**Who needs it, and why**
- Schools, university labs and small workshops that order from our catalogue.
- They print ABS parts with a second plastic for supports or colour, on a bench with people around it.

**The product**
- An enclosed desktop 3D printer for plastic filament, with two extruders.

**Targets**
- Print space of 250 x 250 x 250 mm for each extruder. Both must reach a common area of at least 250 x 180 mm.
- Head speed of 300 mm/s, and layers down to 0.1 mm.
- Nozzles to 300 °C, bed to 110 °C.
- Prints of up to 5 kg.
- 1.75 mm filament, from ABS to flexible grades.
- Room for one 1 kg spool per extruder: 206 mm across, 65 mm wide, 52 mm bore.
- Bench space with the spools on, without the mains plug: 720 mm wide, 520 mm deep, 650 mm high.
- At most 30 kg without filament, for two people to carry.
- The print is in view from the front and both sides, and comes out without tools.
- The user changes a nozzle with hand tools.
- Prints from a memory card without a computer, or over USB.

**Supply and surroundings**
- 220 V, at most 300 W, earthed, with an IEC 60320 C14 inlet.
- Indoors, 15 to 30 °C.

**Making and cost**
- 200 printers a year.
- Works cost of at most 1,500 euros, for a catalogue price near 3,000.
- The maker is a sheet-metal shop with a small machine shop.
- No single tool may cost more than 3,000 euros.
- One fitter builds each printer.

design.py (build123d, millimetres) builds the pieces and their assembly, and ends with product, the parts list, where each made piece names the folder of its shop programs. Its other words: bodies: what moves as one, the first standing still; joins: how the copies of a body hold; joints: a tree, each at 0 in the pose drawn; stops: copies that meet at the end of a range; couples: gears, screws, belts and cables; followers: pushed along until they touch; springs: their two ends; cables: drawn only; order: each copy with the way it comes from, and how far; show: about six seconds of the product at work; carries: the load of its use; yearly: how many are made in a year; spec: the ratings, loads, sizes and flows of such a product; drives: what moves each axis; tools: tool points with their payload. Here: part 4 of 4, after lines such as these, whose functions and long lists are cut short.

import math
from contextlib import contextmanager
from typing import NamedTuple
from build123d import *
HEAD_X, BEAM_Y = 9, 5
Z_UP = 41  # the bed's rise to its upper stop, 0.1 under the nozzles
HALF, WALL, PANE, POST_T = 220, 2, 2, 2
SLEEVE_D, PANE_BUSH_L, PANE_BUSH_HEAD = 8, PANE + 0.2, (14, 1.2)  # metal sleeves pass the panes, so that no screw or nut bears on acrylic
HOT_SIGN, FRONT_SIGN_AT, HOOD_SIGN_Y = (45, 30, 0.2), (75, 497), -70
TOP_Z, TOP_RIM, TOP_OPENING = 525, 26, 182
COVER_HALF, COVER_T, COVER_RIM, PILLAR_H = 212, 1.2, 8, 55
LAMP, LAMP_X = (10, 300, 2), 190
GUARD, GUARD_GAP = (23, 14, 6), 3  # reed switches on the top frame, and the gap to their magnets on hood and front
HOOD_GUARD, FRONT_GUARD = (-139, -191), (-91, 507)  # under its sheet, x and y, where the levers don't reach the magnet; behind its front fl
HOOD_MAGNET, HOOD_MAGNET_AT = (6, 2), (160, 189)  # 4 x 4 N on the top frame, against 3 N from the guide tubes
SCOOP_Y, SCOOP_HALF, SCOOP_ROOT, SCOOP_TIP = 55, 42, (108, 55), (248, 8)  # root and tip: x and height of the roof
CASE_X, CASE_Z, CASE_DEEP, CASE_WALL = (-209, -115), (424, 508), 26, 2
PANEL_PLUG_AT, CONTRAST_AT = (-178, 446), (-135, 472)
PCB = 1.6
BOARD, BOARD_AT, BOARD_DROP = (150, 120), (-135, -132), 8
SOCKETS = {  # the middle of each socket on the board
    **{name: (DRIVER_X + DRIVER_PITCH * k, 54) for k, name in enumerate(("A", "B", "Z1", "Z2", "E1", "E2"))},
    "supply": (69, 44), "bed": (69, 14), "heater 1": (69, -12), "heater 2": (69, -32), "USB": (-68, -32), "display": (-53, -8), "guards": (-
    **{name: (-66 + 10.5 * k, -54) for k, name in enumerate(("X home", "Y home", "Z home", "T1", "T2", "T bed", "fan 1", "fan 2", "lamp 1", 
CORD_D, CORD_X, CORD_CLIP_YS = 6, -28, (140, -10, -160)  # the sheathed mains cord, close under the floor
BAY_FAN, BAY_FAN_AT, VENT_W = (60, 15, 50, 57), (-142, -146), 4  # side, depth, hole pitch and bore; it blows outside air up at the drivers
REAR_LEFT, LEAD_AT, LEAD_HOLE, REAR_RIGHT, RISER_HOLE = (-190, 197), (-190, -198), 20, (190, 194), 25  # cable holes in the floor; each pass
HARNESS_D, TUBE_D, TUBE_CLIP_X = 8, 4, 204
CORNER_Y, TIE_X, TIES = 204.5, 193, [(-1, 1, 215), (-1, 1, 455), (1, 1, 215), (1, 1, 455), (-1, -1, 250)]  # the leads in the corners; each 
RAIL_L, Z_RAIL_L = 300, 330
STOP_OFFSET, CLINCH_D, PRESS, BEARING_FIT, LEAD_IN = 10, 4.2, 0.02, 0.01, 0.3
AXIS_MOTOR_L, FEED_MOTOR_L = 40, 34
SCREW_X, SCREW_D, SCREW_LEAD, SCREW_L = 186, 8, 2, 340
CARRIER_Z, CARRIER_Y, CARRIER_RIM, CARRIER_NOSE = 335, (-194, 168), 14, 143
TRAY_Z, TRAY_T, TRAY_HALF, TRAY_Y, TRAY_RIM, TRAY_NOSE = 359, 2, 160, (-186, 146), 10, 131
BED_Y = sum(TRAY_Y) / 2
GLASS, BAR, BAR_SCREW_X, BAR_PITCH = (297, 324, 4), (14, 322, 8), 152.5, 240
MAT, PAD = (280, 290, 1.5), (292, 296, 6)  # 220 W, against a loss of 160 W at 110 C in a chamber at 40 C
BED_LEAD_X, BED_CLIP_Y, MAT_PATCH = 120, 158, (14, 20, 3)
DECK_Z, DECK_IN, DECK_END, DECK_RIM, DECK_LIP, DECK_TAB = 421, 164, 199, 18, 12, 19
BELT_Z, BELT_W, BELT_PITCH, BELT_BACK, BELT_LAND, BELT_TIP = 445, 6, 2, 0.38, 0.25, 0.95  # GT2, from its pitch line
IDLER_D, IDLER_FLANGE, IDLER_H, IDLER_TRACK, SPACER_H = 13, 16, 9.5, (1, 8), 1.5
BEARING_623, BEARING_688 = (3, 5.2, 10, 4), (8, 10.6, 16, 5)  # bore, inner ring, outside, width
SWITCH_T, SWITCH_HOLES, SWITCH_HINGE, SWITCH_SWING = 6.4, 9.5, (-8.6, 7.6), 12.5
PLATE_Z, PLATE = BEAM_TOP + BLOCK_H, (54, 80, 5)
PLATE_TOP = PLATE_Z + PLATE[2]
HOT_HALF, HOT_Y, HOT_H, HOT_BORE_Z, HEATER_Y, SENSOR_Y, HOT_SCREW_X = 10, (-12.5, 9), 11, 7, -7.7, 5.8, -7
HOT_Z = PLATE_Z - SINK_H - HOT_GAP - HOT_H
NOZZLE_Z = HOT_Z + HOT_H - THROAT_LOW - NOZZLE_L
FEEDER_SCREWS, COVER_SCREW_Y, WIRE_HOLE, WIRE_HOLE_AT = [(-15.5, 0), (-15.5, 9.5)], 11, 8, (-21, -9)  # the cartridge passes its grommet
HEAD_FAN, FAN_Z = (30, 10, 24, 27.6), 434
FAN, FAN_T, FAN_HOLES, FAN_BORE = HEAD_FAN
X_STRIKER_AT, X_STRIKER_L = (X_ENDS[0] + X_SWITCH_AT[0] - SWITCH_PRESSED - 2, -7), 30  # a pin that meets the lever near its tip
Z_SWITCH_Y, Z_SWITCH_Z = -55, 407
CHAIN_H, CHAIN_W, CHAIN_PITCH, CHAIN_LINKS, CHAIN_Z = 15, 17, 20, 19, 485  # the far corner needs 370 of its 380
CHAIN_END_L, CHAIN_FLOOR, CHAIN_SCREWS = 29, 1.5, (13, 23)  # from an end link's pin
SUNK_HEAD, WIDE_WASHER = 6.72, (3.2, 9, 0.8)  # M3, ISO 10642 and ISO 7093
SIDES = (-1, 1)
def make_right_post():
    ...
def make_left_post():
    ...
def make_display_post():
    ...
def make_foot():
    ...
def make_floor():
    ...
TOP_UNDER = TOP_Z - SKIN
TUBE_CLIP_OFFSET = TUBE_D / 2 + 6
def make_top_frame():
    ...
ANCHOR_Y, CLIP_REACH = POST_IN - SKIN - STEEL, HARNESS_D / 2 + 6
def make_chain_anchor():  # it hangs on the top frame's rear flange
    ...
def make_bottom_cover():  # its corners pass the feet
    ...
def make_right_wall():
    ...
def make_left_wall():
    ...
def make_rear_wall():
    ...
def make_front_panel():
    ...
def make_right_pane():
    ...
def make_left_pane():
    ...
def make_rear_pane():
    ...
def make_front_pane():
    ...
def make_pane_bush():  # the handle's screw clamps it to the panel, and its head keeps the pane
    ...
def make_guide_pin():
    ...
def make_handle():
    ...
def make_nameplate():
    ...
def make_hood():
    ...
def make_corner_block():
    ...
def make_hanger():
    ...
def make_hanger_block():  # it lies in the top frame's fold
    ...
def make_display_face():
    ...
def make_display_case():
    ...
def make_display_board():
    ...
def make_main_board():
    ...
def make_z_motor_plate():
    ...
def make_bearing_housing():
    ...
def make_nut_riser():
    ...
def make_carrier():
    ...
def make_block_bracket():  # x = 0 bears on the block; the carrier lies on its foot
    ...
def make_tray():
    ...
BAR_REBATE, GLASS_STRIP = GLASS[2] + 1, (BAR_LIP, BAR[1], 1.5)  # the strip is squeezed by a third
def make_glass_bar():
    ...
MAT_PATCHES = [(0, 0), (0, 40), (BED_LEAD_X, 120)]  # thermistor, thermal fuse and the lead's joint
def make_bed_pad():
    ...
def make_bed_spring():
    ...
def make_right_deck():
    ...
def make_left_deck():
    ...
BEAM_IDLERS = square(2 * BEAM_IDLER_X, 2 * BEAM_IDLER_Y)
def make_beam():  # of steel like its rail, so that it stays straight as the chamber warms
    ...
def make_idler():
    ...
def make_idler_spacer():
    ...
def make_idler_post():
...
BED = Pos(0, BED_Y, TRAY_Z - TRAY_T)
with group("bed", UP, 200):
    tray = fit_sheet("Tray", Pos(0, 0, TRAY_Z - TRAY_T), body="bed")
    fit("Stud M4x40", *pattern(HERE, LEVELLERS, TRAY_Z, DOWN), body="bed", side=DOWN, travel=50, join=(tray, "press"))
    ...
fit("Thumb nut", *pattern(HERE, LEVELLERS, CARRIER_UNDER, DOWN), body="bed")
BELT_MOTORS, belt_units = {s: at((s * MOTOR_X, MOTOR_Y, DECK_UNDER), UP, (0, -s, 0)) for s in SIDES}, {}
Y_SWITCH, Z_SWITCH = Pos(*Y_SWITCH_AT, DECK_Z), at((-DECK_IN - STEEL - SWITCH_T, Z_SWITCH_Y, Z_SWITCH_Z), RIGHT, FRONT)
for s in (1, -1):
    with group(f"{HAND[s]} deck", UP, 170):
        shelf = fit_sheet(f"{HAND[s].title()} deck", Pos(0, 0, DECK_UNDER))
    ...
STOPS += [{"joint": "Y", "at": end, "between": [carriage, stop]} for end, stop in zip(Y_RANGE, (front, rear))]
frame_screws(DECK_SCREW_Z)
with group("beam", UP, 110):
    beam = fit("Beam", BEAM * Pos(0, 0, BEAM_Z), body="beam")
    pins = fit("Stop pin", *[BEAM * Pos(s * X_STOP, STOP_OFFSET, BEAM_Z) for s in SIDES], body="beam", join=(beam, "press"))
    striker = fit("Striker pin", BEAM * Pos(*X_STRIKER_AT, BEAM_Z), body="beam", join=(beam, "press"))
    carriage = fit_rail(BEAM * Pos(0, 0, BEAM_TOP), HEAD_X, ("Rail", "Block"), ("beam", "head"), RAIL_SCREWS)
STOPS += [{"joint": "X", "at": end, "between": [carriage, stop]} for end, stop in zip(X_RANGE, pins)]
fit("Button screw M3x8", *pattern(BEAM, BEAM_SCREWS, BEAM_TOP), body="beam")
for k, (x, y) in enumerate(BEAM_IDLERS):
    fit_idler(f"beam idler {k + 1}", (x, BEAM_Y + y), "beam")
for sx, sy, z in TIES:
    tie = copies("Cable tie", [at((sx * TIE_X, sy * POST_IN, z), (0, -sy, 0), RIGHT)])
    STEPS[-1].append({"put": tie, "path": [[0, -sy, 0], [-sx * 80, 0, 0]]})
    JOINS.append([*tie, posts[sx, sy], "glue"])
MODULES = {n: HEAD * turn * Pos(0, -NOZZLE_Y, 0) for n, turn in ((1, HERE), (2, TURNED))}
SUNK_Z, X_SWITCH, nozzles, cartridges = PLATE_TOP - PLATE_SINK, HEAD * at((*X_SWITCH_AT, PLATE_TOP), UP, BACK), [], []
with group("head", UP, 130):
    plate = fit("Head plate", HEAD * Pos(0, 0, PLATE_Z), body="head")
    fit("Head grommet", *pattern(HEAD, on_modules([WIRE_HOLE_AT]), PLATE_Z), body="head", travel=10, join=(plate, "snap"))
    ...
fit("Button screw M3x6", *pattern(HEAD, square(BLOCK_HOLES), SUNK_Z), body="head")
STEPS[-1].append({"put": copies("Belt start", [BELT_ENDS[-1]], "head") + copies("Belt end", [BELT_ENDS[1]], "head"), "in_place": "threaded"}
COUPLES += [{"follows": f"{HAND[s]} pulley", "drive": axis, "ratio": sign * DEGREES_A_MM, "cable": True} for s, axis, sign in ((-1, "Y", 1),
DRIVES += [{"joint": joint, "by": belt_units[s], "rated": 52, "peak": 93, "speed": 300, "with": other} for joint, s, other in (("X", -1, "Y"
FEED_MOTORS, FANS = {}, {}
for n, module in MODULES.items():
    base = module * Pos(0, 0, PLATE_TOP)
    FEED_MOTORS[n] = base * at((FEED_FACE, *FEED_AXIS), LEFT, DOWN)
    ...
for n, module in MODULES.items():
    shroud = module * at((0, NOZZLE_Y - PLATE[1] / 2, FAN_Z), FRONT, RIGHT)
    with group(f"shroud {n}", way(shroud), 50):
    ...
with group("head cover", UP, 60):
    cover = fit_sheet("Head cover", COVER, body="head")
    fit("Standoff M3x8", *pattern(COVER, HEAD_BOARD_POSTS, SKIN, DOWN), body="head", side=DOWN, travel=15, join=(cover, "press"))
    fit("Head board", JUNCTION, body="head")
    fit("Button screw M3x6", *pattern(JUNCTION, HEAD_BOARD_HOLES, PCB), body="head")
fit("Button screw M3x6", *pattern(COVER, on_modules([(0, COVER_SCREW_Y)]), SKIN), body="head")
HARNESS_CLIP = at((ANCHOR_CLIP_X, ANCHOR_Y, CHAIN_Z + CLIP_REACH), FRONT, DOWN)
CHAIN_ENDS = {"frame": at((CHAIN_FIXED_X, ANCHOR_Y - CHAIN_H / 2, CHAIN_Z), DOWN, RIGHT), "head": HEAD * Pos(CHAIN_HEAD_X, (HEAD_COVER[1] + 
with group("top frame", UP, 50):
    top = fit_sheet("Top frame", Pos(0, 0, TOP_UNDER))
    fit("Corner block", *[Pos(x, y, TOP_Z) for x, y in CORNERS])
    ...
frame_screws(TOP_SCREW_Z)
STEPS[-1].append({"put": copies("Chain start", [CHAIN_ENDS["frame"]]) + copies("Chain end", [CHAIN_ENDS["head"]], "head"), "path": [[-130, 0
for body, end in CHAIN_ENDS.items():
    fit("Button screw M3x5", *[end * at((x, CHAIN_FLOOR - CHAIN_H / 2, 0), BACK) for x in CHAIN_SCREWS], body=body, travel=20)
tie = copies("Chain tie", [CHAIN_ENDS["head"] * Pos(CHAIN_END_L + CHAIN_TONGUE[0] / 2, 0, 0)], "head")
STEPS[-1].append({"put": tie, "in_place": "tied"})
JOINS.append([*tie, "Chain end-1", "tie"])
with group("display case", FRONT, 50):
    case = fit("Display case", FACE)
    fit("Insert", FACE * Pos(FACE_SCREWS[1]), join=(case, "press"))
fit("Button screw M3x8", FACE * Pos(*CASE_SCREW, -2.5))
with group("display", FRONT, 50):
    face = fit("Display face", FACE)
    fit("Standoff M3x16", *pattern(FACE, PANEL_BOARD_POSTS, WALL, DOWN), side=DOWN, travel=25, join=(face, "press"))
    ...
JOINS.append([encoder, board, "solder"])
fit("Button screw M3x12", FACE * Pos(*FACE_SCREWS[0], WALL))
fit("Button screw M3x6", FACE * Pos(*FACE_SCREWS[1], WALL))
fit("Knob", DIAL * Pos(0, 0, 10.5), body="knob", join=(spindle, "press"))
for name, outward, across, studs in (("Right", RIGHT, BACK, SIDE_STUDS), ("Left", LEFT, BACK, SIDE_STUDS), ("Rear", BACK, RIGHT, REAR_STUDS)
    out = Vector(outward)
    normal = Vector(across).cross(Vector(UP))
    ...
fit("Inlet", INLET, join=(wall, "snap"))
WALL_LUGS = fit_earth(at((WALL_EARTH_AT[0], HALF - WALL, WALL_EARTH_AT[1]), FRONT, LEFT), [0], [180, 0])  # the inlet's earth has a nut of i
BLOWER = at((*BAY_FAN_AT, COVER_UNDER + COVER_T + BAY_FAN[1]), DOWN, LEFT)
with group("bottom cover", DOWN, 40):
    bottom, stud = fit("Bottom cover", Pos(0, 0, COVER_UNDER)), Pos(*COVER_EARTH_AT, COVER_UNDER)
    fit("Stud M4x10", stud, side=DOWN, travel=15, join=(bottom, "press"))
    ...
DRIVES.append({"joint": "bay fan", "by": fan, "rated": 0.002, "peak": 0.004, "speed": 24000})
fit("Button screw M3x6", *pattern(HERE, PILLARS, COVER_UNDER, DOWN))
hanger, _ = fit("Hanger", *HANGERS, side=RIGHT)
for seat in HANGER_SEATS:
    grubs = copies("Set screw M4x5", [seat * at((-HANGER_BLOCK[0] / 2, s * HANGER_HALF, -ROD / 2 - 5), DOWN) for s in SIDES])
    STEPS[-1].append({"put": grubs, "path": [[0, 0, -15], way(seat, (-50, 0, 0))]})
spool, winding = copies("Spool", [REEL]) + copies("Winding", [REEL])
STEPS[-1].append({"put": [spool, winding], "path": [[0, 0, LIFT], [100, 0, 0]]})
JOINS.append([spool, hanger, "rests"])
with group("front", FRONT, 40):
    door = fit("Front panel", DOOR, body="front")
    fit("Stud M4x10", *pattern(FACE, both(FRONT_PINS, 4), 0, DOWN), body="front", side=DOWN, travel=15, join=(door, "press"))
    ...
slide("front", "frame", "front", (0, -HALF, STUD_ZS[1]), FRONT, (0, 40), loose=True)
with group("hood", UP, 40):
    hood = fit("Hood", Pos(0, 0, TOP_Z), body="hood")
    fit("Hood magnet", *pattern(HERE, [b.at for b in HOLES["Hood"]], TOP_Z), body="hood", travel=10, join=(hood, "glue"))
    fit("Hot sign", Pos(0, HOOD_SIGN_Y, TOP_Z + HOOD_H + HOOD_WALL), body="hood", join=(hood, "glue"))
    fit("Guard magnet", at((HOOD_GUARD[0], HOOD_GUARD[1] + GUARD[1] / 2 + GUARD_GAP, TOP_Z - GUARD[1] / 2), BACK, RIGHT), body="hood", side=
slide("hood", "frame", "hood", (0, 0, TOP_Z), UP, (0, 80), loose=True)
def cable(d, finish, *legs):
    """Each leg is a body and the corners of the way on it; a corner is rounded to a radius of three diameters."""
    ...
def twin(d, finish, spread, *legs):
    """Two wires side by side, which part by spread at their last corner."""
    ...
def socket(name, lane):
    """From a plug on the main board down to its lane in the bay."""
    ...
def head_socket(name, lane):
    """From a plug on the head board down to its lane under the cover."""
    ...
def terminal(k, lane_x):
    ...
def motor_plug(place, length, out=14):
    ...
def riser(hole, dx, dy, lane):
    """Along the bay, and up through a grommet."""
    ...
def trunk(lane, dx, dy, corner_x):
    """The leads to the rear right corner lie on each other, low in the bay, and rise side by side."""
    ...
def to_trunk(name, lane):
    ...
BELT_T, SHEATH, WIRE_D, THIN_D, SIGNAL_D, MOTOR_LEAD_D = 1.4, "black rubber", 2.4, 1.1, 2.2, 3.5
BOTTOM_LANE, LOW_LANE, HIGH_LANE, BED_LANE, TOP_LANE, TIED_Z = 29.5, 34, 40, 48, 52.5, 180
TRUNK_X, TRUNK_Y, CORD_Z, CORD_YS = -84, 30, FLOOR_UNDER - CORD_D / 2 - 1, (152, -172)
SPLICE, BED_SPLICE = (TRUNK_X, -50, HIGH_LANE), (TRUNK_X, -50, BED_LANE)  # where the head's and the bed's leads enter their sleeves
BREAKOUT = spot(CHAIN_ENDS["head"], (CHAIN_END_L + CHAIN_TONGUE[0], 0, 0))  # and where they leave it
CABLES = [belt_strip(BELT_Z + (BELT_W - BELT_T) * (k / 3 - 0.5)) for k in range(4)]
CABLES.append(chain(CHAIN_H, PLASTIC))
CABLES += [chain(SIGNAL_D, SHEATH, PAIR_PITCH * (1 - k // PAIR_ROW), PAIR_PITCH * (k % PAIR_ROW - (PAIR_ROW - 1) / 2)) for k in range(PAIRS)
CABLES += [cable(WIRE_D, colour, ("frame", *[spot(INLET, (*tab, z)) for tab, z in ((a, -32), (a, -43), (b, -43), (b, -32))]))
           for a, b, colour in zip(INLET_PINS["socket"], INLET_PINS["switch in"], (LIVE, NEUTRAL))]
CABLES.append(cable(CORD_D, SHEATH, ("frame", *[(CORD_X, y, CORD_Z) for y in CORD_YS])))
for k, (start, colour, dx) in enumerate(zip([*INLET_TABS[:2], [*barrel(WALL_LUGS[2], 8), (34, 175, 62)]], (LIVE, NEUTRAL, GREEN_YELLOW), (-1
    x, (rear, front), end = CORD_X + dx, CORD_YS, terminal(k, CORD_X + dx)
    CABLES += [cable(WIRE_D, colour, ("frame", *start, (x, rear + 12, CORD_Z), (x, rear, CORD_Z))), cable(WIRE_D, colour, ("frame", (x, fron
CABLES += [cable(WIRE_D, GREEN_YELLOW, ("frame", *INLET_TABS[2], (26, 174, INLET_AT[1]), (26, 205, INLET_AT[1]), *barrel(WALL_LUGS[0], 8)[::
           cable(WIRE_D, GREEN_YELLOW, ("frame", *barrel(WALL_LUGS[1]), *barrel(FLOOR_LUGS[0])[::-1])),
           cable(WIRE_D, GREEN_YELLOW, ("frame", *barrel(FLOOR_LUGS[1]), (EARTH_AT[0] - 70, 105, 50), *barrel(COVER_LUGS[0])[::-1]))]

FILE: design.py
for k, pole, colour, lane in ((5, 1, "black plastic", -38), (6, -1, "red plastic", -47)):
    x, y, z = spot(MAIN, (SOCKETS["supply"][0] + 4, SOCKETS["supply"][1] + 2.5 * pole, PCB + 3))
    CABLES.append(cable(3, colour, ("frame", (x, y, z), (lane, y, z), *terminal(k, lane))))
for pole, colour, lane in ((-1, "black plastic", -48), (1, "red plastic", -52)):
    x, y, z = spot(MAIN, (SOCKETS["bed"][0] + 4, SOCKETS["bed"][1] + 2.5 * pole, PCB + 3))
    CABLES.append(cable(WIRE_D, colour, ("frame", (x, y, z), (lane, y, z), (lane, y + 22, BED_LANE), (TRUNK_X, BED_SPLICE[1] - 15, BED_LANE), BED_SPLICE)))
for s, name in ((-1, "Z1"), (1, "Z2")):
    plug, lane = motor_plug(Z_MOTORS[s], AXIS_MOTOR_L, 25), -100 + 4 * s
    start = socket(name, plug[0][2])
    CABLES.append(cable(MOTOR_LEAD_D, SHEATH, ("frame", *start, (lane, start[0][1] - 2 * s, plug[0][2]), (lane, 0, plug[0][2]), *plug)))
clipped, plugs = [spot(MOTOR_CLIP, (TUBE_CLIP_OFFSET, y, TUBE_D / 2 + 1)) for y in (16, -12)], {s: motor_plug(BELT_MOTORS[s], AXIS_MOTOR_L, 13) for s in SIDES}
ways = {-1: [*socket("A", HIGH_LANE), (-180, -95, HIGH_LANE), (-150, -55, HIGH_LANE), (-150, 60, HIGH_LANE), *clipped, (REAR_LEFT[0] + 2, 175, 60), *riser(REAR_LEFT, 2, 0, 60), (-188, CORNER_Y, TIED_Z)],
        1: [*to_trunk("B", BOTTOM_LANE), *trunk(BOTTOM_LANE, -5, 4.5, 187)]}
for s, (bend, plug) in plugs.items():
    CABLES.append(cable(MOTOR_LEAD_D, SHEATH, ("frame", *ways[s], (ways[s][-1][0], CORNER_Y, bend[2]), (bend[0] + 4 * s, CORNER_Y - 6, bend[2]), bend, plug)))
for s, way_up in ((-1, [*socket("lamp 1", HIGH_LANE), (-140, 130, HIGH_LANE), *riser(REAR_LEFT, -3, 0, HIGH_LANE), (-202, CORNER_Y, TIED_Z)]), (1, [*to_trunk("lamp 2", TOP_LANE), *trunk(TOP_LANE, 7, -3, 202)])):
    CABLES += twin(THIN_D, SHEATH, (3, 0, 0), ("frame", *way_up, (s * 202, CORNER_Y, 518), (s * LAMP_X, 175, 518), (s * LAMP_X, LAMP[1] / 2 - 2, TOP_UNDER - LAMP[2])))
CABLES += twin(THIN_D, SHEATH, (0.7, 0, 0), ("frame", *socket("bay fan", BED_LANE), (BAY_FAN_AT[0], -100, BED_LANE), spot(BLOWER, (0, BAY_FAN[0] / 2 + 8, 1)), spot(BLOWER, (0, BAY_FAN[0] / 2, 1))))
CABLES += twin(THIN_D, SHEATH, (8, 0, 0), ("frame", *socket("Y home", HIGH_LANE), *riser(LEAD_AT, 4, -2, HIGH_LANE), (-184, -206, 370), (-200, -207, 405), (-200, -207, DECK_Z + 1.5), (-200, -192, DECK_Z + 1.5),
                                           spot(Y_SWITCH, (0, -9.3, SWITCH_T / 2))))
CABLES += twin(THIN_D, SHEATH, (0, 8, 0), ("frame", *socket("Z home", LOW_LANE), *riser(LEAD_AT, 3, 1.5, LOW_LANE), (-186, -203, 414), (-188, Z_SWITCH_Y, 414), spot(Z_SWITCH, (0, -7, 1.6))))
CABLES += twin(THIN_D, SHEATH, (0, 1, 0), ("frame", *socket("guards", BED_LANE), *riser(LEAD_AT, -4.5, 1.5, BED_LANE), (-196, -204, TIED_Z), (-196, -205, 370), (-205, -207, 405), (-205, -207, DECK_Z + 1.5),
                                           (-205, -191, DECK_Z + 1.5), (-205, -191, TOP_UNDER - 5), spot(GUARDS[0], (-GUARD[0] / 2, 0, 5))))
CABLES += twin(THIN_D, SHEATH, (0, 0, 1), ("frame", spot(GUARDS[0], (GUARD[0] / 2, 0, 5)), (-114, -191, TOP_UNDER - 5), (-110, -209.5, FRONT_GUARD[1]), spot(GUARDS[1], (-GUARD[0] / 2, 0, 3))))
BED_LEAD_Z, PATCH = CARRIER_Z + CORD_D / 2 + 1, spot(BED, (*MAT_PATCHES[2], -MAT[2] - CORD_D / 2))
CABLES += [
    cable(4, SHEATH, ("frame", *socket("display", HIGH_LANE), *riser(LEAD_AT, -1, -1.4, HIGH_LANE), (LEAD_AT[0], -202, TIED_Z), (LEAD_AT[0], -202, CASE_Z[0] + 6), (PANEL_PLUG_AT[0], -200, PANEL_PLUG_AT[1]))),
    cable(CORD_D, SHEATH, ("frame", BED_SPLICE, *trunk(BED_LANE, -4.5, -4, 182), (182, CORNER_Y, 230)),
          ("bed", (BED_LEAD_X + 22, 196, BED_LEAD_Z), (BED_LEAD_X, 196, BED_LEAD_Z), (BED_LEAD_X, 140, BED_LEAD_Z), (BED_LEAD_X, 118, PATCH[2]), PATCH)),
    cable(SIGNAL_D, SHEATH, ("frame", *to_trunk("T bed", BED_LANE), BED_SPLICE)),
    cable(HARNESS_D, SHEATH, ("frame", SPLICE, *trunk(HIGH_LANE, 1.5, 3, 194), (194, CORNER_Y, CHAIN_Z), *[spot(HARNESS_CLIP, (CLIP_REACH, y, HARNESS_D / 2 + 1)) for y in (20, -6)],
                              spot(CHAIN_ENDS["frame"], (CHAIN_END_L, 0, 0)), spot(CHAIN_ENDS["frame"]))),
    cable(HARNESS_D, SHEATH, ("head", spot(CHAIN_ENDS["head"]), BREAKOUT))]
CABLES += [cable(MOTOR_LEAD_D, SHEATH, ("frame", *socket(name, HIGH_LANE), (TRUNK_X, -168, HIGH_LANE), SPLICE)) for name in ("E1", "E2")]
CABLES += [cable(SIGNAL_D, SHEATH, ("frame", *to_trunk(name, HIGH_LANE), SPLICE)) for name in ("heater 1", "heater 2", "T1", "T2", "fan 1", "fan 2", "X home")]


def breakout(y, z):
    """Out of the chain, and round under the cover's right flange."""
    x, rear, high = BREAKOUT
    return [BREAKOUT, (x + 14, rear, high), (x + 14, BEAM_Y + y, z)]


def crossing(z):
    """Between the two feeders, to the head's front left."""
    return [spot(HEAD, (x, y, z)) for x, y in ((16, 5.1), (6, 5.1), (-6, -5.1), (-18, -5.1))]


plug = head_socket("harness", 465)
CABLES.append(cable(4, SHEATH, ("head", *breakout(plug[0][1] - BEAM_Y, plug[1][2]), *plug[::-1])))
CABLES += twin(THIN_D, SHEATH, (0, 8, 0), ("head", *head_socket("X home", 469), *crossing(469)[:-1], spot(X_SWITCH, (7.4, -8.5, 12)), spot(X_SWITCH, (0, -8.5, 4.8))))

for n, module in MODULES.items():
    (x, y), s, cartridge_z = WIRE_HOLE_AT, 3 - 2 * n, HOT_Z + HOT_BORE_Z
    plug = motor_plug(FEED_MOTORS[n], FEED_MOTOR_L, 12)
    inside = [(plug[0][0], BEAM_Y + 32, 470)] if n == 1 else [*crossing(473), (HEAD_X - 24, *plug[0][1:])]
    CABLES.append(cable(MOTOR_LEAD_D, SHEATH, ("head", *breakout(26 + 6 * s, 470), *inside, *plug)))
    for name, z, finish, corners in ((f"heater {n}", 483, "white glass fibre", [(x, y - 1.2, 472), (x, y - 1.2, 445), (-17, HEATER_Y, 430), (-17, HEATER_Y, cartridge_z), (-HOT_HALF, HEATER_Y, cartridge_z)]),
                                     (f"T{n}", 480, "white glass fibre", [(x, y + 1.2, 472), (x, y + 1.2, 443), (-17, SENSOR_Y - 4, 428), (-17, SENSOR_Y, cartridge_z), (-HOT_HALF, SENSOR_Y, cartridge_z)]),
                                     (f"fan {n}", 477, SHEATH, [(x - 4, y, 474), (-16, -21.5, 466), (-FAN_HOLES / 2, -21.5, FAN_Z + FAN / 2)])):
        CABLES += twin(THIN_D, finish, (0, 0.7, 0), ("head", *head_socket(name, z), *(crossing(z)[1:] if n == 1 else []), *[spot(module, p) for p in corners]))
    CABLES.append(cable(TUBE_D, "clear", ("frame", (s * 228, SCOOP_Y, TOP_Z + 3), (s * 185, SCOOP_Y, TOP_Z + 3), (s * 160, SCOOP_Y, TOP_Z + 12)),  # the PTFE guide tube, 4 x 2
                        ("head", spot(module, (0, 0, COVER_Z + 6)), spot(module, (0, 0, COVER_Z - TUBE_SEAT)))))


def head_move(x, y):
    """A move of the head, with the idlers that the belt turns on the way."""
    front, beam = (math.degrees(1 / (IDLER_D / 2 + depth)) for depth in (BELT_TIP, BELT_BACK))
    return {"X": x, "Y": y, **{f"{HAND[s]} front idler": round(front * (x - s * y)) for s in SIDES}, **{f"beam idler {k + 1}": round(-beam * x) for k in range(len(BEAM_IDLERS))}}


def all_of(name, piece):
    return [place * piece for place in PLACES[name]]


if __name__ == "__main__":
    assembly = Compound(children=[
        *all_of("Floor", make_floor()),  # Floor
        *all_of("Right post", make_right_post()),  # Right post
        *all_of("Left post", make_left_post()),  # Left post
        *all_of("Display post", make_display_post()),  # Display post
        *all_of("Top frame", make_top_frame()),  # Top frame
        *all_of("Right wall", make_right_wall()),  # Right wall
        *all_of("Left wall", make_left_wall()),  # Left wall
        *all_of("Rear wall", make_rear_wall()),  # Rear wall
        *all_of("Front panel", make_front_panel()),  # Front panel
        *all_of("Display face", make_display_face()),  # Display face
        *all_of("Z motor plate", make_z_motor_plate()),  # Z motor plate
        *all_of("Carrier", make_carrier()),  # Carrier
        *all_of("Right deck", make_right_deck()),  # Right deck
        *all_of("Left deck", make_left_deck()),  # Left deck
        *all_of("Block bracket", make_block_bracket()),  # Block bracket
        *all_of("Chain anchor", make_chain_anchor()),  # Chain anchor
        *all_of("Bottom cover", make_bottom_cover()),  # Bottom cover
        *all_of("Tray", make_tray()),  # Tray
        *all_of("Shroud", make_shroud()),  # Shroud
        *all_of("Head cover", make_head_cover()),  # Head cover
        *all_of("Corner block", make_corner_block()),  # Corner block
        *all_of("Nameplate", make_nameplate()),  # Nameplate
        *all_of("Handle", make_handle()),  # Handle
        *all_of("Hanger block", make_hanger_block()),  # Hanger block
        *all_of("Glass bar", make_glass_bar()),  # Glass bar
        *all_of("Beam", make_beam()),  # Beam
        *all_of("Head plate", make_head_plate()),  # Head plate
        *all_of("Belt clamp", make_belt_clamp()),  # Belt clamp
        *all_of("Feeder", make_feeder()),  # Feeder
        *all_of("Lever", make_lever()),  # Lever
        *all_of("Bearing housing", make_bearing_housing()),  # Bearing housing
        *all_of("Nut riser", make_nut_riser()),  # Nut riser
        *all_of("Idler", make_idler()),  # Idler
        *all_of("Idler spacer", make_idler_spacer()),  # Idler spacer
        *all_of("Idler post", make_idler_post()),  # Idler post
        *all_of("Heat sink", make_heat_sink()),  # Heat sink
        *all_of("Pane bush", make_pane_bush()),  # Pane bush
        *all_of("Right pane", make_right_pane()),  # Right pane
        *all_of("Left pane", make_left_pane()),  # Left pane
        *all_of("Rear pane", make_rear_pane()),  # Rear pane
        *all_of("Front pane", make_front_pane()),  # Front pane
        *all_of("Hood", make_hood()),  # Hood
        *all_of("Foot", make_foot()),  # Foot
        *all_of("Display case", make_display_case()),  # Display case
        *all_of("Hanger", make_hanger()),  # Hanger
        *all_of("Bed pad", make_bed_pad()),  # Bed pad
        *all_of("Bed spring", make_bed_spring()),  # Bed spring
        *all_of("Lever spring", make_lever_spring()),  # Lever spring
        *all_of("Throat", make_throat()),  # Throat
        *all_of("Heater block", make_heater_block()),  # Heater block
        *all_of("Lever bush", make_lever_bush()),  # Lever bush
        *all_of("Filament guide", make_filament_guide()),  # Filament guide
        *all_of("Guide pin", make_guide_pin()),  # Guide pin
        *all_of("Feed wheel", make_feed_wheel()),  # Feed wheel
        *all_of("Main board", make_main_board()),  # Main board
        *all_of("Display board", make_display_board()),  # Display board
        *all_of("Head board", make_head_board()),  # Head board
        *all_of("Button screw M3x5", make_button_screw(3, 5)),  # Button screw M3x5
        *all_of("Button screw M3x6", make_button_screw(3, 6)),  # Button screw M3x6
        *all_of("Button screw M3x8", make_button_screw(3, 8)),  # Button screw M3x8
        *all_of("Button screw M3x12", make_button_screw(3, 12)),  # Button screw M3x12
        *all_of("Cap screw M2x10", make_cap_screw(2, 10)),  # Cap screw M2x10
        *all_of("Cap screw M3x6", make_cap_screw(3, 6)),  # Cap screw M3x6
        *all_of("Cap screw M3x8", make_cap_screw(3, 8)),  # Cap screw M3x8
        *all_of("Cap screw M3x10", make_cap_screw(3, 10)),  # Cap screw M3x10
        *all_of("Cap screw M3x14", make_cap_screw(3, 14)),  # Cap screw M3x14
        *all_of("Cap screw M3x16", make_cap_screw(3, 16)),  # Cap screw M3x16
        *all_of("Cap screw M3x20", make_cap_screw(3, 20)),  # Cap screw M3x20
        *all_of("Cap screw M4x5", make_cap_screw(4, 5)),  # Cap screw M4x5
        *all_of("Cap screw M4x25", make_cap_screw(4, 25)),  # Cap screw M4x25
        *all_of("Set screw M3x4", make_set_screw(3, 4)),  # Set screw M3x4
        *all_of("Set screw M4x5", make_set_screw(4, 5)),  # Set screw M4x5
        *all_of("Stud M3x8", make_stud(3, 8)),  # Stud M3x8
        *all_of("Stud M4x10", make_stud(4, 10)),  # Stud M4x10
        *all_of("Stud M4x12", make_stud(4, 12)),  # Stud M4x12
        *all_of("Stud M4x20", make_stud(4, 20)),  # Stud M4x20
        *all_of("Stud M4x40", make_stud(4, 40)),  # Stud M4x40
        *all_of("Standoff M3x8", ring(3, CLINCH_D, 8)),  # Standoff M3x8
        *all_of("Standoff M3x10", ring(3, CLINCH_D, 10)),  # Standoff M3x10
        *all_of("Standoff M3x16", ring(3, CLINCH_D, 16)),  # Standoff M3x16
        *all_of("Nut M2", make_nut(2)),  # Nut M2
        *all_of("Nut M3", make_nut(3)),  # Nut M3
        *all_of("Nut M4", make_nut(4)),  # Nut M4
        *all_of("Clinch nut", make_clinch_nut()),  # Clinch nut
        *all_of("Fan screw", make_button_screw(3, 14)),  # Fan screw
        *all_of("Floor screw", make_button_screw(3, 8)),  # Floor screw
        *all_of("Sunk screw", make_sunk_screw(10)),  # Sunk screw
        *all_of("Dome nut", make_dome_nut()),  # Dome nut
        *all_of("Thumb nut", make_thumb_nut()),  # Thumb nut
        *all_of("Insert", make_insert()),  # Insert
        *all_of("Magnet", disc(10, 2)),  # Magnet
        *all_of("Hood magnet", disc(*HOOD_MAGNET)),  # Hood magnet
        *all_of("Stop pin", make_dowel(12)),  # Stop pin
        *all_of("Striker pin", make_dowel(X_STRIKER_L)),  # Striker pin
        *all_of("623 inner ring", bearing(BEARING_623, "inner")),  # 623 inner ring
        *all_of("623 outer ring", bearing(BEARING_623, "outer")),  # 623 outer ring
        *all_of("688 inner ring", bearing(BEARING_688, "inner")),  # 688 inner ring
        *all_of("688 outer ring", bearing(BEARING_688, "outer")),  # 688 outer ring
        *all_of("Pillar", hexagon(5.5, PILLAR_H, 3)),  # Pillar
        *all_of("Board standoff", hexagon(5.5, BOARD_DROP, 3, 6)),  # Board standoff
        *all_of("Wall spacer", ring(4.3, SLEEVE_D, PANE)),  # Wall spacer
        *all_of("Wide washer", ring(*WIDE_WASHER)),  # Wide washer
        *all_of("Riser grommet", make_grommet(RISER_HOLE, 19, 1.5)),  # Riser grommet
        *all_of("Head grommet", make_grommet(WIRE_HOLE, 6.5, 0.7, PLATE[2])),  # Head grommet
        *all_of("Lead grommet", make_grommet(LEAD_HOLE, 15, 1.5)),  # Lead grommet
        *all_of("Chain start", make_chain_end()),  # Chain start
        *all_of("Chain end", make_chain_end(tongue=True)),  # Chain end
        *all_of("Belt start", make_belt_end()),  # Belt start
        *all_of("Belt end", make_belt_end()),  # Belt end
        *all_of("Cord clip", make_p_clip(CORD_D)),  # Cord clip
        *all_of("Harness clip", make_p_clip(HARNESS_D)),  # Harness clip
        *all_of("Tube clip", make_p_clip(TUBE_D)),  # Tube clip
        *all_of("Cable tie", make_cable_tie()),  # Cable tie
        *all_of("Chain tie", make_chain_tie()),  # Chain tie
        *all_of("Earth lug", make_earth_lug()),  # Earth lug
        *all_of("Toothed washer", ring(4.3, 8, 0.5)),  # Toothed washer
        *all_of("Spring washer", ring(3.1, 5.6, 1)),  # Spring washer
        *all_of("Glass strip", slab(GLASS_STRIP)),  # Glass strip
        *all_of("Z rail", make_rail(Z_RAIL_L)),  # Z rail
        *all_of("Z block", make_block()),  # Z block
        *all_of("Rail", make_rail(RAIL_L)),  # Rail
        *all_of("Block", make_block()),  # Block
        *all_of("Z motor", make_motor(AXIS_MOTOR_L, SCREW_D)),  # Z motor
        *all_of("Lead screw", make_lead_screw()),  # Lead screw
        *all_of("Lead nut", make_lead_nut()),  # Lead nut
        *all_of("Belt motor", make_motor(AXIS_MOTOR_L)),  # Belt motor
        *all_of("Belt motor shaft", make_motor_shaft(AXIS_MOTOR_L)),  # Belt motor shaft
        *all_of("Feed motor", make_motor(FEED_MOTOR_L)),  # Feed motor
        *all_of("Feed motor shaft", make_motor_shaft(FEED_MOTOR_L)),  # Feed motor shaft
        *all_of("Pulley", make_pulley()),  # Pulley
        *all_of("Nozzle", make_nozzle()),  # Nozzle
        *all_of("Cartridge heater", disc(6, 20)),  # Cartridge heater
        *all_of("Thermistor", disc(3, 15)),  # Thermistor
        *all_of("Fan frame", make_fan_frame(HEAD_FAN, 3)),  # Fan frame
        *all_of("Fan rotor", make_fan_rotor(HEAD_FAN)),  # Fan rotor
        *all_of("Bay fan frame", make_fan_frame(BAY_FAN, 4)),  # Bay fan frame
        *all_of("Bay fan rotor", make_fan_rotor(BAY_FAN)),  # Bay fan rotor
        *all_of("Switch", make_switch_case()),  # Switch
        *all_of("Switch lever", make_switch_lever()),  # Switch lever
        *all_of("Guard switch", slab(GUARD)),  # Guard switch
        *all_of("Guard magnet", slab(GUARD)),  # Guard magnet
        *all_of("Hot sign", slab(HOT_SIGN)),  # Hot sign
        *all_of("Glass", slab(GLASS)),  # Glass
        *all_of("Bed heater", make_bed_heater()),  # Bed heater
        *all_of("Supply", make_supply()),  # Supply
        *all_of("Terminal cover", make_terminal_cover()),  # Terminal cover
        *all_of("Inlet", make_inlet()),  # Inlet
        *all_of("Lamp", slab(LAMP)),  # Lamp
        *all_of("LCD", make_lcd()),  # LCD
        *all_of("Encoder", make_encoder()),  # Encoder
        *all_of("Encoder shaft", make_encoder_shaft()),  # Encoder shaft
        *all_of("Knob", make_knob()),  # Knob
        *all_of("Spool", make_spool()),  # Spool
        *all_of("Winding", make_winding()),  # Winding
    ])

product = {
    "name": "Anyform 250-G3 (2X) enclosed dual-extruder 3D printer",
    "yearly": 200,
    "pieces": PIECES,
    "bodies": BODIES,
    "joins": JOINS,
    "joints": JOINTS,
    "stops": STOPS,
    "couples": COUPLES,
    "followers": FOLLOWERS,
    "springs": SPRINGS,
    "drives": DRIVES,
    "tools": [{"on": nozzle, "at": spot(module, (0, 0, NOZZLE_Z)), "payload_kg": 0} for nozzle, module in zip(nozzles, MODULES.values())] + [{"on": glass, "at": [0, BED_Y, TRAY_Z + GLASS[2]], "payload_kg": 5}],
    "carries": [{"on": [glass], "newtons": 50}],
    "cables": CABLES,
    "order": STEPS[0],
    "show": [
        {"light": True, "seconds": 0.3},
        {"move": {"Z": Z_UP - 0.5, **head_move(-90, -70), "bay fan": 1800}, "seconds": 1},
        {"move": {**head_move(80, -70), "E1": 180, "fan 1": 1800}, "seconds": 0.7, "steady": True},
        {"move": {**head_move(80, 80), "E1": 360, "fan 1": 3600}, "seconds": 0.7, "steady": True},
        {"move": {**head_move(-90, 80), "E2": 180, "fan 2": 1800}, "seconds": 0.7, "steady": True},
        {"move": {**head_move(-90, -70), "E2": 360, "fan 2": 3600}, "seconds": 0.7, "steady": True},
        {"move": {"Z": -190, **head_move(0, 0)}, "seconds": 1.4},
        {"move": {"Z": 0}, "seconds": 1.2}],
    "spec": {"grams": 24000 + 1250, "volts": 220, "watts": 300, "hot": {**{name: 300 for name in cartridges}, mat: 110},
             "flows": [{"of": "filament", "in": spot(module, (0, 0, PLATE_TOP + 5)), "out": spot(module, (0, 0, NOZZLE_Z + 0.3)), "bore": 0.4} for module in MODULES.values()]},
}
